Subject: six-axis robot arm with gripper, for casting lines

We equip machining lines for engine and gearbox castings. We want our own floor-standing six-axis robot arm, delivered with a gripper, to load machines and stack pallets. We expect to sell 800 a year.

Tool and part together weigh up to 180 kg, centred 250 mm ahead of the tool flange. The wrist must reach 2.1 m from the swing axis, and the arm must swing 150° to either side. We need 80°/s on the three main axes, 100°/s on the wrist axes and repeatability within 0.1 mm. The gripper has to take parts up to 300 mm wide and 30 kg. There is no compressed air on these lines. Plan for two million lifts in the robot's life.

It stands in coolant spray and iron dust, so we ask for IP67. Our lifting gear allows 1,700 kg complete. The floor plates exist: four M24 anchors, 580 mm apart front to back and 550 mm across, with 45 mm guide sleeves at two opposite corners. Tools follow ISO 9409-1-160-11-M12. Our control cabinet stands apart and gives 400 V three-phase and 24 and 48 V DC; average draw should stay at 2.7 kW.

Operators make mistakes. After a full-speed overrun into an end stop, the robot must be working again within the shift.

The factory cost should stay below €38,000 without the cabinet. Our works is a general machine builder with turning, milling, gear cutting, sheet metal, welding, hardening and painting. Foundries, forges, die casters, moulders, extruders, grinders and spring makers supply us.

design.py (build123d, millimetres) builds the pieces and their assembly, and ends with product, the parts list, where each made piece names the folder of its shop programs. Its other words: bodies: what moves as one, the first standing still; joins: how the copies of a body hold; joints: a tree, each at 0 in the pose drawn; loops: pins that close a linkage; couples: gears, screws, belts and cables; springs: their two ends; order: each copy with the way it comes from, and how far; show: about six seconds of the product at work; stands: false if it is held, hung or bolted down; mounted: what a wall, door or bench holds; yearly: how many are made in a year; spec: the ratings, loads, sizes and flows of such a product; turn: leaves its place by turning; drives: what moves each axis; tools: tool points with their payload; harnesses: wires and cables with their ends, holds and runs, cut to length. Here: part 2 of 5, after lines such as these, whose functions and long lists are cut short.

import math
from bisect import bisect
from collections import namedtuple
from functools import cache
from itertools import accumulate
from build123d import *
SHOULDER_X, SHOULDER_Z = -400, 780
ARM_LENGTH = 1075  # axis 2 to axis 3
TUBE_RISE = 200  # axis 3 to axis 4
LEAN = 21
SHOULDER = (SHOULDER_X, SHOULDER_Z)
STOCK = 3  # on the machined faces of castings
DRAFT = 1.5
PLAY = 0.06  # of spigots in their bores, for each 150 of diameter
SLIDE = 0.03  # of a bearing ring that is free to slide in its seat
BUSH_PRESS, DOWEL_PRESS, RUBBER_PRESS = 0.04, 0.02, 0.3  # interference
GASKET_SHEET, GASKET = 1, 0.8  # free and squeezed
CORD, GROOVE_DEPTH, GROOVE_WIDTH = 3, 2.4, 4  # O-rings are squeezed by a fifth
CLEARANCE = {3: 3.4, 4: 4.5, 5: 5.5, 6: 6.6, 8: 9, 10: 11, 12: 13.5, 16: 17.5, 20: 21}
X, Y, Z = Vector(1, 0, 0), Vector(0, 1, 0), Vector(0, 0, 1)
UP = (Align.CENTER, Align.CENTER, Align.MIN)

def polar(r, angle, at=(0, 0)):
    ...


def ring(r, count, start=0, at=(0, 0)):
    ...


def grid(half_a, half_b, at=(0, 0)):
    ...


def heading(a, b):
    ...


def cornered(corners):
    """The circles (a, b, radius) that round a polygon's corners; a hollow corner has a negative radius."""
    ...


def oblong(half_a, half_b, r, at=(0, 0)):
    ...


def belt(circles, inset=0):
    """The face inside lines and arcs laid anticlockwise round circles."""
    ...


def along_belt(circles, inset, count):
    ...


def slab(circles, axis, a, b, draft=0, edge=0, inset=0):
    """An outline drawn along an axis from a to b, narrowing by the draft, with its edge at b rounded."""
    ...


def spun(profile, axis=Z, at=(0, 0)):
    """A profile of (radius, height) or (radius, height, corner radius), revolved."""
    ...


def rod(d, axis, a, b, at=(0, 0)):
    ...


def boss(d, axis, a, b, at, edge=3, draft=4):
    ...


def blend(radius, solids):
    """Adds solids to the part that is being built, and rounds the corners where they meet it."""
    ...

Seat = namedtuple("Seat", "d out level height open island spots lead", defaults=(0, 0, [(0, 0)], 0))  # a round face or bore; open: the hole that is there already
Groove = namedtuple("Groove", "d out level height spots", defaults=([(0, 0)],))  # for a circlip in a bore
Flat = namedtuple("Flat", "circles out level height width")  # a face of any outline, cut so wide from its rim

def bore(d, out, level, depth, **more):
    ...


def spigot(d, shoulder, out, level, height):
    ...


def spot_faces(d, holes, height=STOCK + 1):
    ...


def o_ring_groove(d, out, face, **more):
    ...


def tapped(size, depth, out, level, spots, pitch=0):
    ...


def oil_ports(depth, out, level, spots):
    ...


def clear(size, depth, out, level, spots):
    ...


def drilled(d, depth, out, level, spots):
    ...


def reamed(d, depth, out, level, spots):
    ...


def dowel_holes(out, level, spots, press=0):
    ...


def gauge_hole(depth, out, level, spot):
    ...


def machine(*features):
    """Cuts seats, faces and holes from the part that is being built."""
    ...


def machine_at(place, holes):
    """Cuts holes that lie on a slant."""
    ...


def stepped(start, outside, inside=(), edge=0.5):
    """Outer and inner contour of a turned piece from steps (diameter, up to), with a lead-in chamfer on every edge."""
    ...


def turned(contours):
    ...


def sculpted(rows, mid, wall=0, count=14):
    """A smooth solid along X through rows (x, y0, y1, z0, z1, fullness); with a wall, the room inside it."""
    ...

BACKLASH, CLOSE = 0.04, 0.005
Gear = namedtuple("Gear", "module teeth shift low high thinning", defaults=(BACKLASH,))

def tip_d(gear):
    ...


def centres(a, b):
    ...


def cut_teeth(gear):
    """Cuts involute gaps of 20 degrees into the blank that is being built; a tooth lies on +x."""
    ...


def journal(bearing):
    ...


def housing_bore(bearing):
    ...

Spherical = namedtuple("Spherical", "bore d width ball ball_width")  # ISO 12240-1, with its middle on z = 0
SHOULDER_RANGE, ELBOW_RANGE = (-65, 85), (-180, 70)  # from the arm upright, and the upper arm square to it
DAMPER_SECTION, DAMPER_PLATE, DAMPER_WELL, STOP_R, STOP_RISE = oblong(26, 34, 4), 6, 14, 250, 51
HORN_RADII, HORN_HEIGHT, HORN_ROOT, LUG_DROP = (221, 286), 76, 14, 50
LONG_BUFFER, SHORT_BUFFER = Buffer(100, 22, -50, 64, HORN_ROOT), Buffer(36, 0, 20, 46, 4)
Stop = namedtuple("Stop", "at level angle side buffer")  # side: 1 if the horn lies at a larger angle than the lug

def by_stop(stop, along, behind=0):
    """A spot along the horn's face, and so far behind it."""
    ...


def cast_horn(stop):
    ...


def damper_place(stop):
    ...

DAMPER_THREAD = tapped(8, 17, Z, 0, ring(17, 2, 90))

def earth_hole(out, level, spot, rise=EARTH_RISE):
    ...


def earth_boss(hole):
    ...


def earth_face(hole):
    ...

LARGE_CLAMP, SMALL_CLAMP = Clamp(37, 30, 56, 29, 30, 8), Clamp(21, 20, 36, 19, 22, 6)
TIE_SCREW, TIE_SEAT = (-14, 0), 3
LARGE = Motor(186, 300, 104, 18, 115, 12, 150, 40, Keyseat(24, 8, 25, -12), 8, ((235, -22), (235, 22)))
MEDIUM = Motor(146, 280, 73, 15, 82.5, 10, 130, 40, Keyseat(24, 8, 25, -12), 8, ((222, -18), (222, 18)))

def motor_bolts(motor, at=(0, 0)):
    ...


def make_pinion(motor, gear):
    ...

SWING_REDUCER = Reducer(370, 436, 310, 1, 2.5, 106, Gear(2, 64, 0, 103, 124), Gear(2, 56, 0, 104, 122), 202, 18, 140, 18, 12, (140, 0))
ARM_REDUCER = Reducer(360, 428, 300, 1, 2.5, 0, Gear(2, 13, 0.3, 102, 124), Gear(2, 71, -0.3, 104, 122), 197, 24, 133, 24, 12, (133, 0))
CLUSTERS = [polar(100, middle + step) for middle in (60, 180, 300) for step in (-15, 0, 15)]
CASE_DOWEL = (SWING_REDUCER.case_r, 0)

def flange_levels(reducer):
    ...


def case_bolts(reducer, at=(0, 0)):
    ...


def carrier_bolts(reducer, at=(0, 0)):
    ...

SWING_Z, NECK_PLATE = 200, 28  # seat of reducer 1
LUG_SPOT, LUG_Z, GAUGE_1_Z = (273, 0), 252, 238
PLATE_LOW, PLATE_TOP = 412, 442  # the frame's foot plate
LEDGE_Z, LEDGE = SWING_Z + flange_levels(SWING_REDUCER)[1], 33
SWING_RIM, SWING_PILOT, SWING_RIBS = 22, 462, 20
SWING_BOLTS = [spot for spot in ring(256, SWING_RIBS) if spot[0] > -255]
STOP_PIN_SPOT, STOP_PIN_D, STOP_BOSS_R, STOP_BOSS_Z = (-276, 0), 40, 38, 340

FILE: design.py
STOP_SCREW = tapped(10, 20, -X, STOP_PIN_SPOT[0] - STOP_BOSS_R + 1.5, [(0, STOP_BOSS_Z + 28)])
FRAME_DOWEL, FRAME_DOWELS = (12, 22, 22), [polar(257, angle) for angle in (81, -81)]  # both lead the frame before its seat meets the centre bearing; only the first clocks it
SWING_GROOVE = o_ring_groove(475, Z, PLATE_LOW)
SWING_CASE_THREADS = tapped(12, 20, -Z, LEDGE_Z, case_bolts(SWING_REDUCER))  # blind, so that no screw enters the oil room
FRAME_SCREWS = clear(12, SWING_RIM, -Z, PLATE_LOW - SWING_RIM, SWING_BOLTS)
SWING_RIM_CUTS = [
    Seat(586, Z, PLATE_LOW, STOCK + 1, open=450),
    Seat(2 * STOP_BOSS_R + 8, Z, PLATE_LOW, STOCK + 1, spots=[STOP_PIN_SPOT]),
    bore(SWING_PILOT, Z, PLATE_LOW - 9, 9, open=450),
    bore(STOP_PIN_D, Z, STOP_BOSS_Z - 1, PLATE_LOW - STOP_BOSS_Z + 1, spots=[STOP_PIN_SPOT]),
    SWING_GROOVE,
]
LEDGE_CUTS = [
    Seat(440, -Z, LEDGE_Z, STOCK + 1, open=360),
    bore(SWING_REDUCER.body, -Z, LEDGE_Z + LEDGE + 1, LEDGE + 1, open=360),
]
FRAME_SCREW_SEATS = spot_faces(24, FRAME_SCREWS)
SWING_HOLES = [SWING_CASE_THREADS, dowel_holes(-Z, LEDGE_Z, [CASE_DOWEL], DOWEL_PRESS), STOP_SCREW, reamed(FRAME_DOWEL[0] - DOWEL_PRESS, 22.5, Z, PLATE_LOW, FRAME_DOWELS), gauge_hole(12, X, 233, (0, GAUGE_1_Z))]


@cache
def swing_housing_casting():
    top, rim, ledge = PLATE_LOW + STOCK, PLATE_LOW - SWING_RIM - STOCK, LEDGE_Z + LEDGE
    with BuildPart() as p:
        add(spun([(0, SWING_Z), (232, SWING_Z, 4), (235, 296), (241, 308, 6), (243, rim), (274, rim, 4), (275, top), (0, top)]))
        rib = slab([(225, 0, 17), (257, 0, 17)], Z, rim + 2, 314, 3, 9)
        with PolarLocations(0, SWING_RIBS - 2, 180 + 540 / SWING_RIBS, 360 - 720 / SWING_RIBS):
            add(rib)
        blend(4, slab([(*STOP_PIN_SPOT, STOP_BOSS_R), (-215, 0, 52)], Z, top, STOP_BOSS_Z, DRAFT, 2))
        add(spun([(0, SWING_Z), (224, SWING_Z), (222, LEDGE_Z - STOCK), (182, LEDGE_Z - STOCK), (181, ledge), (225, ledge, 5), (228, top), (0, top)]), mode=Mode.SUBTRACT)
    return p.part


def make_swing_housing():
    with BuildPart() as p:
        add(swing_housing_casting())
        machine(*SWING_RIM_CUTS, *LEDGE_CUTS, FRAME_SCREW_SEATS, FRAME_SCREWS, *SWING_HOLES)
    return p.part


def make_turned(contours, *features):
    with BuildPart() as p:
        add(turned(contours))
        machine(*features)
    return p.part


# The pin's sleeve meets the lug just past 170 degrees. In a crash the pin bends at 80 kN, takes 4 kJ in 50 mm, and is then renewed.
STOP_TIP, STOP_WAIST, STOP_SLEEVE = LUG_Z - 24, STOP_PIN_D - 4, (STOP_PIN_D - 1, 50, 50)
STOP_PIN = stepped(STOP_TIP, [(STOP_PIN_D - PLAY, STOP_SCREW.spots[0][1] - 6), (STOP_WAIST, STOP_SCREW.spots[0][1] + 6), (STOP_PIN_D - PLAY, PLATE_LOW - 2)], edge=1)
# The steel sleeve is pressed into the carrier of reducer 1 up to its collar; its seat and the seal's hardened track are ground in one holding.
# Its plastic cap gives the harness a soft edge, and roofs the greased gap over the seal
COLUMN_HOLE, COLUMN_RIM = 106, PLATE_TOP + 4
SLEEVE_TOP, SLEEVE_RING_Z, SLEEVE_BORE, SLEEVE_SEAL, SLEEVE_TRACK_Z = COLUMN_RIM + 2, SWING_Z + 10, 90, (100, 120, 12), 408
SLEEVE_LAND, SLEEVE_GROOVE = SWING_REDUCER.bore + BUSH_PRESS, SWING_REDUCER.bore - 2 * GROOVE_DEPTH
CABLE_SLEEVE = stepped(SWING_Z - 5, [(114, SWING_Z), (SLEEVE_LAND, SLEEVE_RING_Z - 2.2), (SLEEVE_GROOVE, SLEEVE_RING_Z + 2.2), (SLEEVE_LAND, SWING_Z + 33), (102, SLEEVE_TRACK_Z), (SLEEVE_SEAL[0], SLEEVE_TOP)], [(SLEEVE_BORE - 4, SLEEVE_TOP - 14), (SLEEVE_BORE, SLEEVE_TOP)], 1)
SLEEVE_CAP = stepped(SLEEVE_TOP - 12, [(SLEEVE_BORE + 0.09, SLEEVE_TOP), (122, SLEEVE_TOP + 8)], [(78, SLEEVE_TOP + 8)], 2)


def make_stop_pin():
    return make_turned(STOP_PIN)


def make_cable_sleeve():
    return make_turned(CABLE_SLEEVE)


def make_sleeve_cap():
    return make_turned(SLEEVE_CAP)


SUN_TOP, SUN_PILOT, SUN_BOLTS = 138, 116, ring(76, 6)
CENTRE_BEARING, CENTRE_BEARING_Z = (120, 150, 16), 404  # 61824
MOTOR_1_Z = 447
CENTRE_GEAR = Gear(3, 88, 0, SWING_Z + SUN_TOP, SWING_Z + SUN_TOP + 28)
PINION_1 = Gear(3, 18, 0, CENTRE_GEAR.low - 1 - MOTOR_1_Z, CENTRE_GEAR.high + 1 - MOTOR_1_Z)
MOTOR_1_WAY = -100
MOTOR_1_SPOT = polar(centres(CENTRE_GEAR, PINION_1), MOTOR_1_WAY)
CENTRE_WHEEL = stepped(CENTRE_GEAR.low, [(tip_d(CENTRE_GEAR), CENTRE_GEAR.high), (128, CENTRE_BEARING_Z), (journal(CENTRE_BEARING), CENTRE_BEARING_Z + 16)], [(SUN_PILOT, CENTRE_GEAR.low + 5), (106, CENTRE_BEARING_Z + 16)])
CENTRE_WHEEL_SCREWS = clear(8, 28, Z, CENTRE_GEAR.high, SUN_BOLTS)


def make_swing_sun():
    """The hollow input gear of reducer 1."""
    sun = SWING_REDUCER.sun
    with BuildPart() as p:
        add(turned(stepped(80, [(119.92, sun.low), (tip_d(sun), sun.high), (122, sun.high + 1), (176, SUN_TOP), (SUN_PILOT - PLAY, SUN_TOP + 4)], [(106, SUN_TOP + 4)])))
        cut_teeth(sun)
        add([rod(8, Z, sun.high + 1, SUN_TOP, spot) for spot in SUN_BOLTS], mode=Mode.SUBTRACT)
    return p.part


def make_swing_pinion():
    return make_pinion(LARGE, PINION_1)


def make_centre_wheel():
    with BuildPart() as p:
        add(turned(CENTRE_WHEEL))
        cut_teeth(CENTRE_GEAR)
        machine(CENTRE_WHEEL_SCREWS)
    return p.part


# ---------------------------------------------------------------- frame

WALL_NEAR, FRAME_PARTING, WALL_FAR, BOSS_FAR = -35, 20, 50, 100
HUB_Y = BOSS_FAR + flange_levels(ARM_REDUCER)[1]  # output face of reducer 2
BALANCER_Y, TRUNNION = 240, (405, 700)
BRACKET_Y = 275  # from the balancer's middle to the brackets' seats
POST_FAR = BALANCER_Y + BRACKET_Y
BOSS_R = 292
WALL_OUTLINE = [(*SHOULDER, BOSS_R), (-390, 434, 56), *cornered([(-342, 376), (-318, 420, 12), (286, 420, 10), (322, 470, 30), (322, 800, 20), (250, 836, 25), (175, 782, 70), (20, 780, 110), (-112, 950, 30), (-190, 966)])[1:-1]]
CHIN_OUTLINE = [WALL_OUTLINE[0], WALL_OUTLINE[1], WALL_OUTLINE[2], (-165, 440, 20)]
ARCH = cornered([(-128, PLATE_TOP), (84, PLATE_TOP), (84, 730, 70), (-88, 730, 70)])  # the harness rises here
COLUMN_CLAMP_Z = 610  # on a bridge across the arch; below it the harness is free to twist
BRACKET_BOLTS, BRACKET_DOWEL = grid(22, 46, (-128, 0)), (-128, 0)
SHOULDER_STOPS = [Stop(SHOULDER, BOSS_FAR - 2, 90 + end + side, side, LONG_BUFFER) for end, side in zip(SHOULDER_RANGE, (-1, 1))]
GAUGE_2 = by_stop(SHOULDER_STOPS[0], 234, 28)
SWITCH_SPOT = polar(252, 58, SHOULDER)
TIE_SPOTS = [((-52, 851), -52), ((-22, 754), 90)]  # place and direction of the ties on the switch's cables
FRAME_CLAMP, FRAME_CLAMP_Z, WALL_CLAMP = (-135, 180), 462, (-190, 520)
FRAME_EARTH = earth_hole(-Y, LARGE_CLAMP.rise, (62, COLUMN_CLAMP_Z))
FLANGE_BOLTS, FLANGE_BORE = ring(200, 24, 7.5), 364
FRAME_FIXINGS = tapped(12, 32, Z, PLATE_TOP, [(255, -250), (-270, -205), (100, 330), (100, 405)])  # for the user's equipment
FRAME_PLUGS = [oil_ports(34, Z, PLATE_TOP, [(150, -120)]), oil_ports(28, Y, BOSS_FAR - 2, [polar(255, angle, SHOULDER) for angle in (125, 262)])]


def shifted(spots, by):
    return [(a + by[0], b + by[1]) for a, b in spots]


def bracket_seat(out, level):
    return [
        Flat(oblong(56, 80, 10, (TRUNNION[0] - 124, TRUNNION[1])), out, level, STOCK + 1, 60),
        tapped(16, 30, out, level, shifted(BRACKET_BOLTS, TRUNNION)),
        reamed(16 - DOWEL_PRESS, 21, out, level, shifted([BRACKET_DOWEL], TRUNNION)),
    ]


FRAME_CUTS = [
    spigot(SWING_PILOT, 560, -Z, PLATE_LOW, 7),
    bore(CENTRE_BEARING[1] + SLIDE, -Z, CENTRE_BEARING_Z + 16, 18, open=100),
    Seat(141, -Z, CENTRE_BEARING_Z + 18, 3, open=100),
    bore(SLEEVE_SEAL[1], -Z, CENTRE_BEARING_Z + 30, SLEEVE_SEAL[2], open=100),
    Flat(oblong(102, 102, 12, MOTOR_1_SPOT), Z, MOTOR_1_Z, STOCK + 1, 66),
    bore(LARGE.spigot, Z, MOTOR_1_Z - 10, 10, open=80, spots=[MOTOR_1_SPOT]),
    Seat(446, -Y, WALL_NEAR - 3, STOCK + 1, open=350, spots=[SHOULDER]),
    bore(FLANGE_BORE, -Y, WALL_NEAR + 15, 18, open=350, spots=[SHOULDER]),
    Seat(440, Y, BOSS_FAR, STOCK + 1, open=346, spots=[SHOULDER]),
    bore(ARM_REDUCER.body, Y, BOSS_FAR - 25, 25, open=346, spots=[SHOULDER]),
    *bracket_seat(-Y, WALL_NEAR),
    *bracket_seat(Y, POST_FAR),
    tapped(12, 40, -Z, PLATE_LOW, SWING_BOLTS),
    tapped(12, 16, Z, MOTOR_1_Z, motor_bolts(LARGE, MOTOR_1_SPOT)),
    tapped(8, 17, -Y, WALL_NEAR - 3, shifted(FLANGE_BOLTS, SHOULDER)),
    tapped(12, 20, Y, BOSS_FAR, ring(ARM_REDUCER.case_r, 24, 97.5 - LEAN, SHOULDER)),
    reamed(FRAME_DOWEL[0], 24.5, -Z, PLATE_LOW, FRAME_DOWELS[:1]),
    drilled(FRAME_DOWEL[0] + 0.5, 24, -Z, PLATE_LOW, FRAME_DOWELS[1:]),
    gauge_hole(12, Y, BOSS_FAR - 2 + HORN_HEIGHT, GAUGE_2),
    tapped(6, 12, Y, BOSS_FAR - 2, ring(20, 2, -45, SWITCH_SPOT)),
    tapped(4, 10, Y, WALL_FAR, [polar(TIE_SCREW[0], way, spot) for spot, way in TIE_SPOTS]),
    tapped(8, 22, -Y, LARGE_CLAMP.rise, [(side * LARGE_CLAMP.span, COLUMN_CLAMP_Z) for side in (-1, 1)]),
    earth_face(FRAME_EARTH),
    FRAME_EARTH,
    tapped(8, 18, Z, FRAME_CLAMP_Z, shifted([(-LARGE_CLAMP.span, 0), (LARGE_CLAMP.span, 0)], FRAME_CLAMP)),
    tapped(6, 18, -Y, WALL_NEAR, shifted([(0, -SMALL_CLAMP.span), (0, SMALL_CLAMP.span)], WALL_CLAMP)),
    drilled(10, 24, -Z, PLATE_LOW + 3, [(240, 370)]),  # drains the cradle
    *FRAME_PLUGS,
]
POST_OUTLINE = cornered([(70, 420, 8), (286, 420, 8), (322, 470, 30), (322, 780, 14), (222, 780, 14)])
PLATE_OUTLINE = [(-215, -155, 130), (276, -271, 14), (275, 500, 15), (90, 485, 30), (-14, 358, -74), (0, 0, 280)]
# A hollow cradle ties the post to the wall, under the barrel at its lowest; at the springs' full pull the outer trunnion gives 0.7.
CRADLE, CRADLE_R, CRADLE_WALL = cornered([(124, 426, 12), (286, 426, 14), (316, 476, 30), (316, 566, 14), (146, 566, 14)]), 179, 10
CRADLE_TILT = 12.5


def cradle(wall=0):
    """With a wall, the room inside it."""
    saddle = Pos(TRUNNION[0], BALANCER_Y, TRUNNION[1]) * Rot(0, -CRADLE_TILT, 0) * rod(2 * (CRADLE_R + wall), X, -400, 0)
    return slab(CRADLE, Y, WALL_NEAR + 10 + wall, POST_FAR - 12 - wall, inset=wall).cut(saddle)


@cache
def frame_skin():
    with BuildPart() as p:
        add(slab(WALL_OUTLINE, Y, FRAME_PARTING, WALL_NEAR, 2, 7))
        add(slab(WALL_OUTLINE, Y, FRAME_PARTING, WALL_FAR, 2, 7))
        add(slab(CHIN_OUTLINE, Y, FRAME_PARTING, BOSS_FAR - 2, 2, 7))
        add([slab(ARCH, Y, WALL_NEAR - 1, FRAME_PARTING, 0), slab(ARCH, Y, BOSS_FAR, FRAME_PARTING, 0)], mode=Mode.SUBTRACT)
        pockets = [cornered([(106, 464, 20), (296, 464, 20), (296, 610, 20), (212, 610, 20), (212, 770, 20), (106, 756, 20)]), cornered([(-88, 752, 12), (8, 752, 10), (-88, 876, 12)])]
        add([slab(pocket, Y, WALL_FAR + 1, WALL_NEAR + 18, 2, 8) for pocket in pockets], mode=Mode.SUBTRACT)
        add(slab(cornered([(170, 570, 20), (294, 570, 20), (294, 786, 16), (250, 808, 20), (170, 752, 16)]), Y, WALL_FAR + 1, WALL_NEAR + 46, 2, 8), mode=Mode.SUBTRACT)
        add(slab(PLATE_OUTLINE, Z, PLATE_LOW + 3, PLATE_TOP, edge=6))
        add(slab(oblong(9, 18, 4, (LARGE_CLAMP.rise + 9, COLUMN_CLAMP_Z)), X, -115, 95))
        add([cast_horn(stop) for stop in SHOULDER_STOPS])
        add([earth_boss(FRAME_EARTH), boss(COLUMN_HOLE + 12, Z, PLATE_TOP - 1, COLUMN_RIM, (0, 0), 1)])
        add(slab([(236, 452, 14), (236, 604, 14)], Y, WALL_NEAR + 2, WALL_NEAR - 9, 20, 4))  # rib under the bracket
        add(slab(POST_OUTLINE, Y, POST_FAR - 82, POST_FAR - 2, edge=7))
        add(slab(cornered([(112, 456, 12), (274, 456, 12), (302, 565, 40), (302, 612, 12), (178, 612, 12)]), Y, POST_FAR - 83, POST_FAR - 20, 2, 8), mode=Mode.SUBTRACT)
        add(slab(cornered([(168, 580, 12), (300, 580, 12), (300, 760, 12), (240, 760, 12)]), Y, POST_FAR - 83, POST_FAR - 46, 2, 8), mode=Mode.SUBTRACT)
        add(cradle())
        for a, b in ((WALL_NEAR + 9, WALL_NEAR - STOCK), (POST_FAR - 10, POST_FAR + STOCK)):
            add(slab(oblong(44, 72, 14, (TRUNNION[0] - 130, TRUNNION[1])), Y, a, b, 3))
        add(boss(438, Y, WALL_NEAR + 1, WALL_NEAR - 3 - STOCK, SHOULDER, 0))
        add(boss(432, Y, BOSS_FAR - 3, BOSS_FAR + STOCK, SHOULDER, 0))
        low = PLATE_LOW + 4
        add(spun([(218, low), (220, PLATE_LOW - 7), (234, PLATE_LOW - 7), (234, PLATE_LOW - STOCK), (276, PLATE_LOW - STOCK), (277, low)]))
        add(boss(180, Z, low, CENTRE_BEARING_Z - 2, (0, 0)))
        add(slab(oblong(97, 97, 12, MOTOR_1_SPOT), Z, PLATE_TOP - 1, MOTOR_1_Z + STOCK, 4))
        add(slab(oblong(43, 19, 8, FRAME_CLAMP), Z, PLATE_TOP - 1, FRAME_CLAMP_Z, 4, 2))
        add([rod(COLUMN_HOLE, Z, 395, COLUMN_RIM), rod(84, Z, 395, 460, MOTOR_1_SPOT)], mode=Mode.SUBTRACT)
    return p.part


@cache
def frame_rooms():
    """The oil room of reducer 2, the hollow chin with its oval window, and the cradle's room with two core holes."""
    near, far, r = WALL_NEAR + 14, BOSS_FAR - 24, BOSS_R - 14
    with BuildPart() as oil:  # two rings keep the threads blind
        add(spun([(0, -90), (176, -90), (178, near + 10), (208, near + 10, 3), (214, near, 3), (r, near, 12), (r, far, 12), (214, far, 3), (208, far - 9, 3), (176, far - 9), (174, 150), (0, 150)], Y, SHOULDER))
    with BuildPart() as chin:
        add(slab(cornered([(-500, 480, 10), (-392, 380, 40), (-297, 458, 20), (-160, 458, 10), (-150, 640, 10)]), Y, near, BOSS_FAR - 16))
        add(rod(2 * BOSS_R, Y, -100, 200, SHOULDER), mode=Mode.SUBTRACT)
        add(slab([(-232, 492, 28), (-196, 506, 32)], Y, 60, 130))
    with BuildPart() as beam:
        add(cradle(CRADLE_WALL))
        add([rod(56, X, 290, 335, (BALANCER_Y + side * 162, 520)) for side in (-1, 1)])
    return [oil.part, chin.part, beam.part]


def make_frame():
    with BuildPart() as p:
        add(frame_skin())
        add(frame_rooms(), mode=Mode.SUBTRACT)
        machine(*FRAME_CUTS, FRAME_FIXINGS)
        for stop in SHOULDER_STOPS:
            machine_at(damper_place(stop), DAMPER_THREAD)
    return p.part


# The shoulder motor's flange lies on z = 0 with the motor toward +z.
MOTOR_2_RISE, MOTOR_FLANGE_RIM = 22, 11
MOTOR_2_Y = WALL_NEAR - 3 - MOTOR_2_RISE
MOTOR_FLANGE_SCREWS = clear(8, MOTOR_FLANGE_RIM, Z, MOTOR_FLANGE_RIM, FLANGE_BOLTS)
FLANGE_GROOVE = o_ring_groove(375, -Z, 0)
MOTOR_FLANGE_CUTS = [
    spigot(FLANGE_BORE, 450, -Z, 0, 8),
    FLANGE_GROOVE,
    Seat(450, Z, MOTOR_FLANGE_RIM, STOCK + 1, island=372),
    Seat(296, Z, MOTOR_2_RISE, STOCK + 1, open=76),
    bore(LARGE.spigot, Z, MOTOR_2_RISE - 10, 10, open=76),
    MOTOR_FLANGE_SCREWS,
    tapped(12, 15, Z, MOTOR_2_RISE, motor_bolts(LARGE)),
]
ARM_PINION = ARM_REDUCER.sun._replace(low=MOTOR_2_Y - HUB_Y + ARM_REDUCER.sun.low, high=MOTOR_2_Y - HUB_Y + ARM_REDUCER.sun.high)


def make_arm_pinion():
    return make_pinion(LARGE, ARM_PINION)


def motor_flange_casting():
    top, rim = MOTOR_2_RISE + STOCK, MOTOR_FLANGE_RIM + STOCK
    return spun([(40, 0), (100, 0, 3), (104, -5, 3), (126, -5, 3), (140, 5, 4), (168, 3, 3), (170, -8), (184.5, -8), (185, -STOCK), (217, -STOCK), (216, rim), (189, rim), (186, 9), (176, 9, 2), (173, 17, 4), (142, 19, 4), (139, top), (41, top)])


def make_motor_flange():
    with BuildPart() as p:
        add(motor_flange_casting())
        machine(*MOTOR_FLANGE_CUTS)
    return p.part


# The angle holds an upright harness on the z axis; its foot lies on z = 0 toward +y
ANGLE_SHEET, ANGLE_BEND, ANGLE_HALF, ANGLE_HEIGHT, ANGLE_TOE, ANGLE_CLAMP_Z = 4.76, 5, 42, 58, 94, 40
ANGLE_FOOT = [(-20, 80), (20, 80)]
ANGLE_HOLES = clear(8, ANGLE_SHEET, -Y, LARGE_CLAMP.rise, [(side * LARGE_CLAMP.span, ANGLE_CLAMP_Z) for side in (-1, 1)])


def make_cable_angle():
    back, t = LARGE_CLAMP.rise, ANGLE_SHEET
    with BuildPart() as p:
        add(slab(cornered([(back, 0, ANGLE_BEND + t), (ANGLE_TOE, 0), (ANGLE_TOE, t), (back + t, t, ANGLE_BEND), (back + t, ANGLE_HEIGHT), (back, ANGLE_HEIGHT)]), X, -ANGLE_HALF, ANGLE_HALF))
        machine(clear(8, t, Z, t, ANGLE_FOOT), ANGLE_HOLES)
    return p.part


SWITCH_HEIGHT, SWITCH_BOLTS, SWITCH_MOUTH, SWITCH_SOCKETS = 20, ring(20, 2), 38, [(-10, 12), (10, 12)]


def make_position_switch():
    """Senses the lower arm's stop lug in two channels."""
    with BuildPart() as p:
        add(slab(oblong(30, 20, 5), Z, 0, SWITCH_HEIGHT, edge=2))
        add([rod(12, X, 29, SWITCH_MOUTH, at) for at in SWITCH_SOCKETS])
        machine(clear(6, SWITCH_HEIGHT, Z, SWITCH_HEIGHT, SWITCH_BOLTS), Seat(11, Z, SWITCH_HEIGHT - 7, 8, spots=SWITCH_BOLTS))
    return p.part


# ---------------------------------------------------------------- lower arm: x from axis 2 to axis 3, y to the rear, z as the robot's y

ARM_PARTING, ARM_WALL, HUB_PLATE, HUB_R, POCKET_R = 282, 10, 28, 200, 184
ELBOW_HUB_Y = 225  # output face of reducer 3
ARM_ROWS = [
    (0, -194, 190, 190, 368, 4.5),
    (110, -256, 170, 188, 372, 4.5),
    (220, -280, 150, 186, 376, 4.5),
    (340, -278, 144, 188, 380, 4.5),
    (540, -256, 182, 204, 388, 4.5),
    (760, -224, 224, 230, 396, 4.5),
    (930, -204, 230, 238, 398, 4.5),
    (ARM_LENGTH, -192, 192, 240, 396, 4.5),
]
ARM_CREST = cornered([(-260, 286), (-90, 296, 200), (190, 384), (260, 450), (800, 450), (880, 402), (1010, 384, 200), (1180, 322, 200), (1340, 310), (1340, 500), (-260, 500)])
SCOOPS, SCOOP_R = [((560, -228, 230), (0.15, -0.5, -0.87)), ((430, 126, 358), (-0.11, 0.5, 0.87))], 4000  # a long facet on two edges: its middle, and the way it faces
ARM_BACK = cornered([(-80, -400, 30), (1150, -400, 30), (1150, 191, 30), (760, 191, 600), (340, 127, 200), (-80, 230, 30)])  # the back is flattened to clear the balancer while the rear damper works
COLLAR_R, COLLAR_Y, COLLAR_ARC = 298, 178, (-46, 20)
ELBOW_HUB = (ARM_LENGTH, 0)
CRANK_R = 250  # axis 2 to the balancer's pin, which lines up with the trunnions when the arm is upright
PIN_SPOT = polar(CRANK_R, 90 - heading(SHOULDER, TRUNNION))
EAR_GAP, EAR_OUT = 24, 52
ELBOW_STOPS = [Stop((0, 0), ELBOW_HUB_Y - flange_levels(ARM_REDUCER)[1] - 2, -90 - end + side, side, SHORT_BUFFER) for end, side in zip(ELBOW_RANGE, (1, -1))]
GAUGE_3 = by_stop(ELBOW_STOPS[1], 240, 12)
EAR_GAUGE, HUB_GAUGE, TAB_Y = (GAUGE_2[1] - SHOULDER_Z, GAUGE_2[0] - SHOULDER_X), (ARM_LENGTH + GAUGE_3[1], GAUGE_3[0]), ELBOW_HUB_Y + 20
ARM_PAD_Y, ARM_BOSSES = 404, [(x, y) for x in (520, 810) for y in (-110, 40)]
ARM_CLAMPS = (60, ARM_LENGTH - 60)
ARM_EARTH = earth_hole(Z, HUB_Y + HUB_PLATE, (40, 75), 0)  # on the hub's machined face
SHOULDER_HUB_SCREWS = clear(12, HUB_PLATE, Z, HUB_Y + HUB_PLATE, carrier_bolts(ARM_REDUCER))
ELBOW_HUB_SCREWS = clear(12, HUB_PLATE, Z, ELBOW_HUB_Y + HUB_PLATE, shifted([spot for k, spot in enumerate(carrier_bolts(ARM_REDUCER)) if k % 8 not in (0, 7)] + CLUSTERS, ELBOW_HUB))
ARM_CUTS = [
    *[cut for level, at in ((HUB_Y, (0, 0)), (ELBOW_HUB_Y, ELBOW_HUB)) for cut in (
        bore(ARM_REDUCER.carrier, -Z, level, 6, open=92, spots=[at]),
        Seat(300, Z, level + HUB_PLATE, STOCK + 1, open=92, spots=[at]),
        dowel_holes(-Z, level, shifted([ARM_REDUCER.dowel], at), DOWEL_PRESS),
    )],
    Seat(76, Z, BALANCER_Y + EAR_OUT, STOCK + 1, spots=[PIN_SPOT]),
    Seat(76, -Z, BALANCER_Y - EAR_OUT, STOCK + 1, spots=[PIN_SPOT]),
    bore(50, Z, BALANCER_Y + EAR_GAP - 1, EAR_OUT - EAR_GAP + 1, spots=[PIN_SPOT]),
    bore(50, -Z, BALANCER_Y - EAR_GAP + 1, EAR_OUT - EAR_GAP + 1, spots=[PIN_SPOT]),
    *[gauge_hole(EAR_OUT + STOCK - EAR_GAP + 2, out, BALANCER_Y + out.Z * (EAR_OUT + STOCK), EAR_GAUGE) for out in (Z, -Z)],
    gauge_hole(ARM_PARTING - TAB_Y + 2, -Z, TAB_Y, HUB_GAUGE),
    SHOULDER_HUB_SCREWS,
    ELBOW_HUB_SCREWS,
    *[tapped(8, 18, Z, level + HUB_PLATE, [(x, -LARGE_CLAMP.span), (x, LARGE_CLAMP.span)]) for x, level in zip(ARM_CLAMPS, (HUB_Y, ELBOW_HUB_Y))],
    Seat(50, Z, ARM_PAD_Y, STOCK + 1, spots=ARM_BOSSES),
    tapped(12, 24, Z, ARM_PAD_Y, ARM_BOSSES),
    ARM_EARTH,
]


def arm_hub(level, at):
    rim = ARM_REDUCER.carrier / 2
    return spun([(0, level - STOCK), (rim - 4, level - STOCK), (rim - 3, level - 6), (HUB_R - 5, level - 6, 14), (HUB_R, ARM_PARTING), (HUB_R - 3, 402), (0, 402)], Z, at)


def arm_pocket(level, at):
    floor = level + HUB_PLATE
    return spun([(0, level - 10), (48, level - 10), (47, level), (37, level + 5, 4), (37, floor - 5, 4), (47, floor), (48, floor + STOCK), (147, floor + STOCK), (150, floor - 8), (POCKET_R - 4, floor - 8, 12), (POCKET_R + 2, 440), (0, 440)], Z, at)


def lug_outline(buffer, inner, outer):
    ends = [polar(buffer.face, buffer.skew + 90, polar(along, buffer.skew)) for along in (inner, outer)]
    return cornered([(a, -b, 4) for a, b in ends] + [(a, b, 4) for a, b in ends[::-1]])


def arm_lug(level, buffer):
    """It lies on +x of its hub, and is tied into the hub's rim."""
    low, high = level - LUG_DROP, level + 25
    band = spun([(180, high), (180, level - 5), (187, level - 5), (STOP_R - 28, low, 4), (STOP_R + 36, low, 6), (STOP_R + 62, high)])
    return slab(lug_outline(buffer, 150, 330), Z, high + 1, low - 1, DRAFT, inset=-1).intersect(Rot(0, 0, 180) * band).solid()


def lug_backing(level, buffer):
    """The arm's wall is doubled over the lug."""
    return slab(lug_outline(buffer, 190, 290), Z, level - 10, level + HUB_PLATE + 4, inset=-36)


def at_lugs(shape):
    return [shape(HUB_Y, LONG_BUFFER), Pos(*ELBOW_HUB) * Rot(0, 0, 180) * shape(ELBOW_HUB_Y, SHORT_BUFFER)]

def arm_body(wall=0):
    scoops = [Plane(at, x_dir=Vector(way).cross(X), z_dir=way) * rod(2 * (SCOOP_R + wall), X, -200, 200, (0, SCOOP_R)).rotate(Axis((0, 0, SCOOP_R), X), 45) for at, way in SCOOPS]
    back = slab(ARM_BACK, Z, ARM_PARTING, 150, DRAFT, inset=wall) + slab(ARM_BACK, Z, ARM_PARTING, 450, DRAFT, inset=wall)
    return sculpted(ARM_ROWS, ARM_PARTING, wall).cut(*scoops).intersect(back).solid()


def arm_collar():
    """A curved rib on the inner face, round the frame's boss."""
    profile = cornered([(COLLAR_R - 13, COLLAR_Y + 36), (COLLAR_R - 8, COLLAR_Y, 5), (COLLAR_R + 8, COLLAR_Y, 5), (COLLAR_R + 22, COLLAR_Y + 36)])
    return Rot(0, 0, COLLAR_ARC[0]) * Solid.revolve(Plane.XZ * belt(profile), COLLAR_ARC[1] - COLLAR_ARC[0], Axis.Z)


def ear_slot():
    return slab([(*PIN_SPOT, 170)], Z, BALANCER_Y - EAR_GAP, BALANCER_Y + EAR_GAP).cut(rod(2 * HUB_R - 1, Z, 0, 400))


@cache
def arm_skin():
    with BuildPart() as p:
        add(arm_body())
        add(arm_collar().intersect(slab(cornered([(*polar(r, way), 8) for r, way in zip((250, 420, 420, 250), sorted(2 * COLLAR_ARC))]), Z, COLLAR_Y + 37, COLLAR_Y - 1, 6, inset=1)))
        add([arm_hub(HUB_Y, (0, 0)), arm_hub(ELBOW_HUB_Y, ELBOW_HUB)])
        add(slab(ARM_CREST, Y, -400, 400), mode=Mode.SUBTRACT)  # the rims fall away toward both ends
        ears = [(*PIN_SPOT, 46), (*EAR_GAUGE, 13), (*polar(150, 116), 30), (*polar(150, 68), 30)]
        add([slab(ears, Z, ARM_PARTING, BALANCER_Y + side * (EAR_OUT + STOCK), DRAFT, 4).cut(ear_slot()) for side in (-1, 1)])
        add(at_lugs(arm_lug))
        add(slab([(*HUB_GAUGE, 14), (HUB_GAUGE[0], -160, 36)], Z, ARM_PARTING, TAB_Y, DRAFT, 3))
        add([boss(56, Z, 378, ARM_PAD_Y + STOCK, at, 0, 18) for at in ARM_BOSSES])
    return p.part


@cache
def arm_room():
    with BuildPart() as p:
        add(arm_body(ARM_WALL))
        add([rod(2 * HUB_R - 6, Z, 100, level + HUB_PLATE + 6, at) for level, at in ((HUB_Y, (0, 0)), (ELBOW_HUB_Y, ELBOW_HUB))], mode=Mode.SUBTRACT)
        add(at_lugs(lug_backing), mode=Mode.SUBTRACT)
        walls = cornered([(-20, -300), (20, -300), (56, -200), (136, -146), (136, 146), (56, 200), (20, 300), (-20, 300), (-56, 200), (-136, 146), (-136, -146), (-56, -200)])
        add([Pos(x, 0) * slab(walls, Z, 100, 500) for x in (0, ARM_LENGTH)], mode=Mode.SUBTRACT)
        add(Pos(0, 0, -ARM_WALL) * slab(ARM_CREST, Y, -400, 400), mode=Mode.SUBTRACT)
        add([arm_pocket(HUB_Y, (0, 0)), arm_pocket(ELBOW_HUB_Y, ELBOW_HUB)])
    return p.part


def make_lower_arm():
    with BuildPart() as p:
        add(arm_skin())
        add(arm_room(), mode=Mode.SUBTRACT)
        machine(*ARM_CUTS)
    return p.part


# ---------------------------------------------------------------- balancer: trunnions on y, rod toward -x

ARM = Location(Plane((SHOULDER_X, 0, SHOULDER_Z), x_dir=Z.rotate(Axis.Y, LEAN), z_dir=Y))
EYE_AT = (ARM * Pos(*PIN_SPOT, BALANCER_Y)).position
EYE_X = -math.dist(TRUNNION, (EYE_AT.X, EYE_AT.Z))
BARREL_R, BARREL_WALL, BARREL_FRONT, BARREL_REAR, SPRING_SEAT = 172, 10, -415, 172, -393
SPRING_STEP = 8  # from seat to seat; the steps pilot each spring at both ends
TRUNNION_BEARING, JOURNAL_ROOT, JOURNAL_END = Spherical(50, 75, 28, 66, 35), 188, 224  # GE50
TRUNNION_Y = JOURNAL_ROOT + TRUNNION_BEARING.ball_width / 2
LID_BOLTS, GUIDE_BOLTS, CAP_BOLTS, ROD_BOLTS = ring(192, 8, 22.5), ring(60, 6), ring(104, 4, 45), ring(18, 4, 45)
LID_SHEET, LID_INSET, LID_HOLE = 9.53, 2, 90
# O-rings close lid, cap and guide, and a membrane vent in the cap passes the air that the rod pumps.
LID_GROOVE, CAP_GROOVE, GUIDE_SEAT, GUIDE_RING_Z = o_ring_groove(356, X, BARREL_REAR), o_ring_groove(176, -Z, 0), 100, -14
BARREL_CUTS = [
    LID_GROOVE,
    Seat(450, X, BARREL_REAR, STOCK + 1, open=320),
    Seat(170, -X, BARREL_FRONT - 6, STOCK + 1, open=90),
    bore(GUIDE_SEAT, -X, SPRING_SEAT + 1, 29, open=90),
    *[cut for out in (Y, -Y) for cut in (Seat(70, out, out.Y * JOURNAL_END, STOCK + 1), bore(116, out, out.Y * JOURNAL_ROOT, JOURNAL_END - JOURNAL_ROOT, island=journal(TRUNNION_BEARING)))],
    tapped(12, 60, X, BARREL_REAR, LID_BOLTS),
    tapped(8, 18, -X, BARREL_FRONT - 6, GUIDE_BOLTS),
]
LID_TOP = 192  # the octagon's top side is set down, as the arm's back lies over it
LID_OUTLINE = cornered([(a + math.copysign(max(b - LID_TOP, 0), a), min(b, LID_TOP), 60) for a, b in ring(226, 8, 22.5)])


@cache
def barrel_skin():
    nose = BARREL_FRONT - 6 - STOCK
    with BuildPart() as p:
        add(spun([(0, nose), (78, nose), (82, BARREL_FRONT, 3), (BARREL_R, BARREL_FRONT + 4, 22), (BARREL_R, BARREL_REAR - 64, 20), (204, BARREL_REAR - 44, 8), (205, BARREL_REAR - 30), (0, BARREL_REAR - 30)], X))
        split(bisect_by=Plane.XY.offset(LID_TOP), keep=Keep.BOTTOM)
        add(slab(LID_OUTLINE, X, BARREL_REAR + STOCK, BARREL_REAR - 36, edge=8))
        for side in (-1, 1):
            blend(8, spun([(0, side * 150), (58, side * 150), (52, side * (JOURNAL_ROOT + STOCK)), (29.5, side * (JOURNAL_ROOT + STOCK)), (28, side * (JOURNAL_END + STOCK)), (0, side * (JOURNAL_END + STOCK))], Y))
    return p.part


def barrel_room():
    r = BARREL_R - BARREL_WALL
    seats = [(radius, SPRING_SEAT + rise) for radius, rise in ((79, 0), (80, -SPRING_STEP), (127, -SPRING_STEP), (128, 0), (157, 0), (158, 14), (r, 22))]
    return spun([(0, BARREL_FRONT - 30), (47, BARREL_FRONT - 30), (47, SPRING_SEAT), *seats, (r, BARREL_REAR - 50), (r + 12, BARREL_REAR - 32), (r + 12, BARREL_REAR + 30), (0, BARREL_REAR + 30)], X)


def make_balancer_barrel():
    with BuildPart() as p:
        add(barrel_skin())
        add(barrel_room(), mode=Mode.SUBTRACT)
        machine(*BARREL_CUTS)
    return p.part


# Under the cap four M12 jacking screws push the piston off the lid, with 3.5 kN each, until the eye lines up with the arm's ears; they come out once it is pinned.
LID_THREADS = [tapped(6, 12, Z, LID_SHEET, CAP_BOLTS), tapped(12, 14, Z, LID_SHEET, ring(75, 4))]


def make_balancer_lid():
    with BuildPart() as p:
        extrude(belt(LID_OUTLINE, LID_INSET), amount=LID_SHEET)
        Hole(LID_HOLE / 2)
        with Locations(*LID_BOLTS):
            Hole(CLEARANCE[12] / 2)
        machine(*LID_THREADS)
    return p.part


CAP_TOP, VENT_SUNK = 23, 9
BALANCER_CAP = [[(116, 0), (116, 7), (115, 8), (90, 8), (62, 18), (24, 18), (20, CAP_TOP)], [(60, 0), (60, 12), (0, 12), (0, CAP_TOP)]]
CAP_SCREWS, VENT_THREAD = clear(6, 8, Z, 8, CAP_BOLTS), tapped(12, 15, Z, CAP_TOP, [(0, 0)], 1.5)


def make_balancer_cap():
    return make_turned(BALANCER_CAP, CAP_GROOVE, CAP_SCREWS, VENT_THREAD)


def make_vent():
    with BuildPart() as p:
        with BuildSketch():
            RegularPolygon(8.5, 6, major_radius=False)
        extrude(amount=4)
        add([boss(16, Z, 4, 7, (0, 0), 2), rod(VENT_THREAD.d, Z, -VENT_SUNK, 0)])
        add([rod(6, Z, -VENT_SUNK, 5.5), rod(1.5, X, -9, 9, (0, 4.8))], mode=Mode.SUBTRACT)
    return p.part


# The guide lies with its flange on z = 0 and its nose toward +z.
ROD_D, ROD_LENGTH, EYE_NECK, EYE_R, EYE_WIDTH = 60, 608, 88, 46, 40
GUIDE_BUSH, GUIDE_TAIL, GUIDE_NOSE = (ROD_D + 0.1, 70 + BUSH_PRESS, 50), -200, 34  # pressed in, the bushes keep 0.07 of play
ROD_GUIDE = stepped(GUIDE_TAIL, [(86, -30), (GUIDE_SEAT - PLAY, GUIDE_RING_Z - 2.2), (GUIDE_SEAT - 2 * GROOVE_DEPTH, GUIDE_RING_Z + 2.2), (GUIDE_SEAT - PLAY, 0), (144, 14), (94, GUIDE_NOSE)], [(70, GUIDE_TAIL + 50), (64, GUIDE_NOSE - 58), (70, GUIDE_NOSE - 8), (75, GUIDE_NOSE)], 1)
GUIDE_SCREWS = clear(8, 14, Z, 14, GUIDE_BOLTS)
ROD_THREADS = [tapped(20, 40, -Z, 0, [(0, 0)]), tapped(12, 26, Z, ROD_LENGTH, ROD_BOLTS)]


def make_rod_guide():
    return make_turned(ROD_GUIDE, GUIDE_SCREWS)


def make_balancer_rod():
    with BuildPart() as p:
        Cylinder(ROD_D / 2, ROD_LENGTH, align=UP)
        machine(*ROD_THREADS)
    return p.part


EYE_BEARING = Spherical(40, 62, 22, 53, 28)  # GE40
CIRCLIP_GROOVE = Groove(65, Z, EYE_BEARING[2] / 2, 2.15)  # DIN 472, 62 x 2
EYE_THROAT = 55
EYE_OUTLINE = [(0, 0, EYE_R), (EYE_THROAT, -42, -12), (EYE_NECK, -ROD_D / 2, 0), (EYE_NECK, ROD_D / 2, 0), (EYE_THROAT, 42, -12)]
EYE_RELIEF = Flat(oblong(EYE_THROAT + 1, EYE_THROAT + 1, 9), -Z, 0.5 - EYE_BEARING.ball_width / 2, 7.5, 40)  # lets the eye pass the end of the pin's sleeve, and ends square across the neck
EYE_CUTS = [EYE_RELIEF, Seat(56, Z, -EYE_WIDTH / 2 - 1, EYE_WIDTH + 2), bore(housing_bore(EYE_BEARING), Z, -EYE_BEARING[2] / 2, 31, open=56), CIRCLIP_GROOVE, tapped(20, 28, X, EYE_NECK, [(0, 0)])]


def make_rod_eye():
    with BuildPart() as p:
        add(slab(EYE_OUTLINE, Z, -EYE_WIDTH / 2, EYE_WIDTH / 2))
        machine(*EYE_CUTS)
    return p.part


def make_circlip():
    with BuildPart() as p:
        with BuildSketch():
            Circle(CIRCLIP_GROOVE.d / 2)
            with Locations((1, 0)):
                Circle(28, mode=Mode.SUBTRACT)
            with Locations((CIRCLIP_GROOVE.d / 2, 0)):
                Rectangle(16, 14, mode=Mode.SUBTRACT)
            with PolarLocations(30.7, 2, -17, 34, endpoint=True):  # for the pliers
                Circle(1, mode=Mode.SUBTRACT)
        extrude(amount=2)
    return p.part


# Pin and sleeve enter the ears from both sides and clamp the bearing's inner ring, their heads just clear of the ears; z = 0 is the balancer's middle.
EYE_PIN = stepped(-40, [(EYE_BEARING.bore - 0.04, EYE_BEARING.ball_width / 2), (50 - PLAY, EAR_OUT + 0.2), (68, EAR_OUT + 8)])
EYE_PIN_SCREW, PIN_SLEEVE_THREAD = clear(12, 100, Z, EAR_OUT + 8, [(0, 0)]), tapped(12, 22, -Z, -EAR_OUT - 8, [(0, 0)])
PIN_SLEEVE = stepped(-EAR_OUT - 8, [(68, -EAR_OUT - 0.2), (50 - PLAY, -EYE_BEARING.ball_width / 2)], [(0, -42), (EYE_BEARING.bore + 0.04, -EYE_BEARING.ball_width / 2)])


def make_eye_pin():
    return make_turned(EYE_PIN, EYE_PIN_SCREW)


def make_pin_sleeve():
    return make_turned(PIN_SLEEVE, PIN_SLEEVE_THREAD)


# The rod's end lies on z = 0 of the piston, the outer spring on PISTON_FACE.
PISTON_FACE, PISTON_BACK = 16, 18
PISTON_SCREWS = clear(12, PISTON_BACK, Z, PISTON_BACK, ROD_BOLTS)
PISTON_CUTS = [bore(ROD_D + PLAY, -Z, 0, 16), Seat(64, Z, PISTON_BACK, 14), PISTON_SCREWS]
PISTON_VENTS = drilled(13, 18, -Z, PISTON_FACE, ring(57, 4, 45))
Spring = namedtuple("Spring", "wire outer coils free foot head")  # foot, head: how far its seats in barrel and piston lie forward
# Together 59 N/mm: 12.7 kN with the arm upright and 28.5 kN at 85 degrees, which leaves the shoulder 4890 N m of the arm and a 180 kg tool at worst; its motor holds 5600.
# The wires see 285 to 640 MPa, and 495 at 60 degrees; shot peened and preset, they bear a swing of 380 for millions of cycles, and 900 at rest.
# Neighbours are coiled to opposite hands
OUTER_SPRING, INNER_SPRING, CORE_SPRING = Spring(26, 312, 6.8, 760, 0, 0), Spring(21, 250, 8.8, 770, SPRING_STEP, SPRING_STEP), Spring(17, 198, 10.9, 735, SPRING_STEP, 2 * SPRING_STEP)
ROD_END_X = EYE_X + EYE_NECK + ROD_LENGTH


def fitted(spring):
    return ROD_END_X + PISTON_FACE - spring.head - SPRING_SEAT + spring.foot


def piston_casting():
    outer, inner, core = (PISTON_FACE - spring.head for spring in (OUTER_SPRING, INNER_SPRING, CORE_SPRING))
    return spun([(0, -16), (41, -16, 3), (43, outer, 4), (69, outer, 3), (71, core - 10, 2), (79, core - 10, 2), (80, core), (102, core), (103, inner), (128, inner), (129, outer), (156, outer), (155, 30, 4), (0, 30)])


def make_piston():
    with BuildPart() as p:
        add(piston_casting())
        machine(*PISTON_CUTS, PISTON_VENTS)
    return p.part


def make_spring(spring):
    """The room that the coil fills at its fitted length"""
    with BuildPart() as p:
        Cylinder(spring.outer / 2, fitted(spring), align=UP)
        Hole(spring.outer / 2 - spring.wire)
    return p.part


def make_outer_spring():
    return make_spring(OUTER_SPRING)


def make_inner_spring():
    return make_spring(INNER_SPRING)


def make_core_spring():
    return make_spring(CORE_SPRING)


# The bracket's plate lies on z = 0, its boss reaches in toward -z.
BRACKET_PLATE, END_FLOAT = 22, 0.5
BRACKET_NOSE = TRUNNION_Y - TRUNNION_BEARING.width / 2 - BRACKET_Y
BRACKET_OUTLINE = [(0, 0, 66), (-70, 54, 16), (-160, 56, 14), (-160, -56, 14), (-70, -54, 16)]
BRACKET_SCREWS = clear(16, BRACKET_PLATE - 4, Z, BRACKET_PLATE - 4, BRACKET_BOLTS)
BRACKET_CUTS = [
    Flat(oblong(54, 82, 10, (-130, 0)), -Z, 0, STOCK + 1, 58),
    Seat(124, -Z, BRACKET_NOSE, STOCK + 1, open=50),
    bore(TRUNNION_BEARING.d + SLIDE, -Z, BRACKET_NOSE + TRUNNION_BEARING.width + END_FLOAT, TRUNNION_BEARING.width + END_FLOAT, open=46),
    Seat(TRUNNION_BEARING.ball + 2, -Z, BRACKET_NOSE + 36, 8, open=46),
    Seat(30, Z, BRACKET_PLATE - 4, 6, spots=BRACKET_BOLTS),
    BRACKET_SCREWS,
    reamed(16, BRACKET_PLATE + 2, Z, BRACKET_PLATE, [BRACKET_DOWEL]),
]


@cache
def bracket_casting():
    nose = BRACKET_NOSE - STOCK
    with BuildPart() as p:
        add(slab(BRACKET_OUTLINE, Z, -STOCK, BRACKET_PLATE, 2, 4))
        add(spun([(0, nose), (49, nose), (52, -11, 6), (58, -STOCK), (58, 15), (55, 34, 6), (30, 34, 3), (28, 12, 3), (12, 12, 2), (11, 30, 3), (0, 30)]))
        add(spun([(12, 12), (28, 12), (30, 40), (11, 40)]), mode=Mode.SUBTRACT)
        add(boss(64, Z, nose, -4, (0, 0), 6, DRAFT), mode=Mode.SUBTRACT)
    return p.part


def make_trunnion_bracket():
    with BuildPart() as p:
        add(bracket_casting())
        machine(*BRACKET_CUTS)
    return p.part


# ---------------------------------------------------------------- elbow housing, about axis 3; axis 4 runs along x

TUBE_SPOT = (0, TUBE_RISE)
HOUSING_FRONT, HOUSING_REAR, HOUSING_R = -205, 225, 124
RING_Y = ELBOW_HUB_Y - flange_levels(ARM_REDUCER)[1]
MOTOR_3_Y = ELBOW_HUB_Y + MOTOR_2_Y - HUB_Y
FRONT_BEARING, FRONT_BEARING_X = (140, 210, 45), -185  # 32028
REAR_BEARING, REAR_BEARING_X = (140, 190, 32), 187  # 32928
GAUGE_4 = (0, -117)  # from the tube's axis
TOP_PAD_Z, ELBOW_ANGLE, TOP_CLAMP = 332, (62, -138), (160, 0)
FLANK_CLAMP, FLANK_CLAMP_Y, FLANK_SLANT = (-156, 228), 130, 30
FLANK_SCREWS = tapped(8, 16, Y, FLANK_CLAMP_Y, ring(LARGE_CLAMP.span, 2, -FLANK_SLANT, FLANK_CLAMP))
ROLL_WHEEL_GEAR, LAY_PINION = Gear(2.5, 105, -0.3, 260, 300, CLOSE), Gear(2.5, 14, 0.3, 258, 303, CLOSE)
LAY_GEAR = Gear(2, 100, -0.3, LAY_PINION.high, 329)
PINION_4 = Gear(2, 15, 0.3, HOUSING_REAR - LAY_GEAR.high - 1, HOUSING_REAR - LAY_GEAR.low + 1)
MOTOR_4_SPOT = (-228, 0)
LAY_R = centres(ROLL_WHEEL_GEAR, LAY_PINION)
LAY_WAY = 180 - math.degrees(math.acos((LAY_R**2 + MOTOR_4_SPOT[0] ** 2 - centres(LAY_GEAR, PINION_4) ** 2) / (-2 * LAY_R * MOTOR_4_SPOT[0])))
LAY_SPOT = polar(LAY_R, LAY_WAY)
CASE_BOLTS = ring(111, 8, LAY_WAY + 22.5)
LOAD_BOSSES = [(-160, 0), (-50, 0)]
ELBOW_EARTH = earth_hole(Z, TOP_PAD_Z, (115, 0))
ELBOW_PLUGS = [oil_ports(55, -Z, -226, [(0, 112)]), oil_ports(62, -X, -218, [(112, 72)])]
ELBOW_GAUGES = [gauge_hole(12, Y, RING_Y - 2 + HORN_HEIGHT, GAUGE_3), gauge_hole(12, -X, HOUSING_FRONT, *shifted([GAUGE_4], TUBE_SPOT))]
CASE_GROOVE = o_ring_groove(240, X, HOUSING_REAR, spots=[TUBE_SPOT])
ELBOW_CUTS = [
    Seat(280, -X, HOUSING_FRONT, STOCK + 1, open=200, spots=[TUBE_SPOT]),
    bore(housing_bore(FRONT_BEARING), -X, FRONT_BEARING_X + FRONT_BEARING[2], 65, open=180, spots=[TUBE_SPOT]),
    Seat(280, X, HOUSING_REAR, STOCK + 1, open=180, spots=[TUBE_SPOT]),
    bore(housing_bore(REAR_BEARING), X, REAR_BEARING_X, 38, open=170, spots=[TUBE_SPOT]),
    Seat(440, Y, RING_Y, STOCK + 1, open=346),
    bore(ARM_REDUCER.body, Y, RING_Y - 23, 23, open=346),
    Flat(oblong(88, 82, 9, (0, -7)), -Y, MOTOR_3_Y, STOCK + 1, 60),
    bore(MEDIUM.spigot, -Y, MOTOR_3_Y + 10, 10, open=92),
    tapped(12, 20, Y, RING_Y, ring(ARM_REDUCER.case_r, 24, 97.5 - LEAN)),
    tapped(10, 20, -Y, MOTOR_3_Y, motor_bolts(MEDIUM)),
    tapped(12, 24, X, HOUSING_REAR, shifted(CASE_BOLTS, TUBE_SPOT)),
    tapped(12, 14, Z, TOP_PAD_Z + 10, LOAD_BOSSES),
    tapped(8, 14, Z, TOP_PAD_Z, shifted(ANGLE_FOOT, ELBOW_ANGLE)),
    tapped(6, 12, Z, TOP_PAD_Z, shifted([(-SMALL_CLAMP.span, 0), (SMALL_CLAMP.span, 0)], TOP_CLAMP)),
    FLANK_SCREWS,
    earth_face(ELBOW_EARTH),
    ELBOW_EARTH,
    *ELBOW_PLUGS,
    *ELBOW_GAUGES,
    CASE_GROOVE,
]


@cache
def elbow_skin():
    front, rear, r = HOUSING_FRONT - STOCK, HOUSING_REAR + STOCK, HOUSING_R
    with BuildPart() as p:
        add(spun([(0, front), (r + 4, front), (r + 5, -178, 4), (r, -170, 4), (r, 180, 6), (r + 6, 190, 4), (r + 6, rear), (0, rear)], X, TUBE_SPOT))
        add(spun([(0, 22), (104, 22, 20), (204, 58, 24), (221, 96, 20), (222, RING_Y - 2), (216, RING_Y - 2), (215, RING_Y + STOCK), (0, RING_Y + STOCK)], Y))
        add(slab(oblong(80, 80, 16), Y, 40, MOTOR_3_Y - STOCK, 2))
        for stop in ELBOW_STOPS:
            add(slab([(*by_stop(stop, along, behind), r) for along, behind, r in ((272, -5, 18), (256, 38, 18), (165, -6, 48))[:: stop.side]], Y, stop.level, 100, 3, 8))
            add(cast_horn(stop))
        blend(4, [boss(48, Z, 310, TOP_PAD_Z + 10, at, 4, 8) for at in LOAD_BOSSES])
        blend(4, slab(oblong(46, 24, 10, (ELBOW_ANGLE[0], ELBOW_ANGLE[1] + 74)), Z, 270, TOP_PAD_Z, 2, 3))
        blend(3, slab(oblong(48, 18, 8, (TOP_CLAMP[0] - 14, 0)), Z, 310, TOP_PAD_Z, 4, 3))
        add(earth_boss(ELBOW_EARTH))
        add(slab([(*spot, 16) for spot in FLANK_SCREWS.spots], Y, 104, FLANK_CLAMP_Y, 3, 2))
        add([boss(40, -f.out, f.level + 30, f.level, f.spots[0]) for f in ELBOW_PLUGS])
    return p.part


@cache
def elbow_rooms():
    """The tube's way, and the oil room of reducer 3."""
    seat = FRONT_BEARING_X + FRONT_BEARING[2] - STOCK
    with BuildPart() as way:
        add(spun([(0, -240), (102, -240), (102, seat), (94, seat), (94, -124), (113, -110, 8), (113, 150, 8), (80, 166), (80, 180), (88, 182), (88, REAR_BEARING_X + STOCK), (92, REAR_BEARING_X + STOCK), (92, 260), (0, 260)], X, TUBE_SPOT))
        add(rod(560, Y, 86, 200).intersect(rod(400, X, -120, 170, TUBE_SPOT)), mode=Mode.SUBTRACT)
    with BuildPart() as oil:
        add(spun([(0, 34), (102, 34, 12), (192, 68, 12), (200, 98), (0, 98)], Y))
        add(rod(2 * HOUSING_R, X, -300, 300, TUBE_SPOT), mode=Mode.SUBTRACT)
        add(spun([(0, -50), (48, -50), (47, 2), (37, 3), (38, 14), (54, 16), (54, 97), (177, 97, 6), (177, 180), (0, 180)], Y))
    return [way.part, oil.part]


def make_elbow_housing():
    with BuildPart() as p:
        add(elbow_skin())
        add(elbow_rooms(), mode=Mode.SUBTRACT)
        machine(*ELBOW_CUTS)
        for stop in ELBOW_STOPS:
            machine_at(damper_place(stop), DAMPER_THREAD)
    return p.part


# ---------------------------------------------------------------- axis 4, about its own line with x as on the elbow housing

CASE_FLOOR, CASE_RIM, COVER_BACK = HOUSING_REAR + 20, 292, 416
COVER_FACE = CASE_RIM + GASKET
CASE_OUTLINE = [(0, 0, 160), (-18, 122, 84), (*LAY_SPOT, 126), (-232, -2, 102)]
COVER_BOLTS, COVER_DOWELS = along_belt(CASE_OUTLINE, 10, 12), along_belt(CASE_OUTLINE, 10, 2)
LAY_BEARING, LAY_FRONT_X, LAY_REAR_X = (25, 52, 15), 238, 338  # NJ205
# Both bearings of the layshaft sit in eccentric sleeves. Turned alike by one hole, they change the play at the roll wheel by 0.03.
ECCENTRIC_D, ECCENTRIC_THROW, ECCENTRIC_FLANGE, INDEX_R = 62, 0.15, 3, 37
ECCENTRIC_FACES, ECCENTRIC_BOLTS = ((X, LAY_FRONT_X + LAY_BEARING[2]), (-X, LAY_REAR_X + END_FLOAT)), ring(INDEX_R, 2, LAY_WAY + 90, LAY_SPOT)
ROLL_SEAL, ROLL_SEAL_X, FUNNEL_HOLE = (85, 110, 12), 334, 92
COVER_CLAMP = polar(108, 50)
ANVIL_HOLE, END_CAP = 35, 7  # an anvil backs the front bearing's inner ring through it as the layshaft is pressed in; a sealing cap then shuts it


def eccentric_seat(out, face):
    floor = face - LAY_BEARING[2] * out.X
    return [Seat(98, out, face, STOCK + 1, spots=[LAY_SPOT]), bore(ECCENTRIC_D, out, floor, LAY_BEARING[2], spots=[LAY_SPOT]), Seat(44, out, floor - 2 * out.X, 3, spots=[LAY_SPOT]), tapped(4, 8, out, face, ECCENTRIC_BOLTS)]


GEAR_CASE_SCREWS = clear(12, 20, X, CASE_FLOOR, CASE_BOLTS)
GEAR_CASE_CUTS = [
    spigot(housing_bore(REAR_BEARING), 272, -X, HOUSING_REAR, 5),
    Flat(oblong(82, 82, 12, MOTOR_4_SPOT), -X, HOUSING_REAR, STOCK + 1, 56),
    bore(MEDIUM.spigot, -X, HOUSING_REAR + 10, 10, open=56, spots=[MOTOR_4_SPOT]),
    Flat([(a, b, r + 4) for a, b, r in CASE_OUTLINE], X, CASE_RIM, STOCK + 1, 28),
    Seat(24, X, CASE_FLOOR, STOCK + 1, spots=CASE_BOLTS),
    *eccentric_seat(*ECCENTRIC_FACES[0]),
    Seat(ANVIL_HOLE + 19, -X, HOUSING_REAR, STOCK + 1, spots=[LAY_SPOT]),
    bore(ANVIL_HOLE, -X, LAY_FRONT_X, LAY_FRONT_X - HOUSING_REAR, spots=[LAY_SPOT]),
    GEAR_CASE_SCREWS,
    tapped(10, 17, -X, HOUSING_REAR, motor_bolts(MEDIUM, MOTOR_4_SPOT)),
    tapped(8, 18, X, CASE_RIM, COVER_BOLTS),
    dowel_holes(X, CASE_RIM, COVER_DOWELS, DOWEL_PRESS),
]


@cache
def gear_case_casting():
    top, face = CASE_RIM + STOCK, HOUSING_REAR - STOCK
    with BuildPart() as p:
        add(slab(CASE_OUTLINE, X, top, HOUSING_REAR + 8, 2, 8))
        add(slab(CASE_OUTLINE, X, top, CASE_FLOOR + 2, 2, 5, inset=19), mode=Mode.SUBTRACT)
        add(spun([(0, HOUSING_REAR - 5), (97.5, HOUSING_REAR - 5), (98, face), (131, face), (133, 236), (0, 236)], X))
        add(slab(oblong(74, 74, 22, MOTOR_4_SPOT), X, 244, face, 3))
        add([boss(90, X, CASE_FLOOR, ECCENTRIC_FACES[0][1] + STOCK, LAY_SPOT, 0), boss(ANVIL_HOLE + 15, X, LAY_FRONT_X, face, LAY_SPOT, 0)])
        add([boss(24, X, CASE_FLOOR, 253, spot) for spot in motor_bolts(MEDIUM, MOTOR_4_SPOT)])
        add([boss(176, X, 256, 215, (0, 0), 0, 2), boss(62, X, 256, 215, MOTOR_4_SPOT, 0, 2)], mode=Mode.SUBTRACT)
    return p.part


def make_gear_case():
    with BuildPart() as p:
        add(gear_case_casting())
        machine(*GEAR_CASE_CUTS)
    return p.part


COVER_LIP = 55
GEAR_COVER_SCREWS = clear(8, COVER_LIP, X, COVER_FACE + COVER_LIP, COVER_BOLTS)
COVER_PLUG = oil_ports(20, X, COVER_BACK, [(-30, -104), (-30, 135)])
COVER_CLAMP_SCREWS = tapped(6, 12, X, COVER_BACK, ring(SMALL_CLAMP.span, 2, heading((0, 0), COVER_CLAMP) + 90, COVER_CLAMP))
GEAR_COVER_CUTS = [
    Flat([(a, b, r + 4) for a, b, r in CASE_OUTLINE], -X, COVER_FACE, STOCK + 1, 28),
    *eccentric_seat(*ECCENTRIC_FACES[1]),
    bore(ROLL_SEAL[1], -X, ROLL_SEAL_X + 12, 13, open=86),
    bore(FUNNEL_HOLE, -X, ROLL_SEAL_X + 26, 14, open=84),
    dowel_holes(-X, COVER_FACE, COVER_DOWELS),
    Seat(22, X, COVER_FACE + COVER_LIP, 70, spots=COVER_BOLTS),
    GEAR_COVER_SCREWS,
    COVER_CLAMP_SCREWS,
    COVER_PLUG,
]
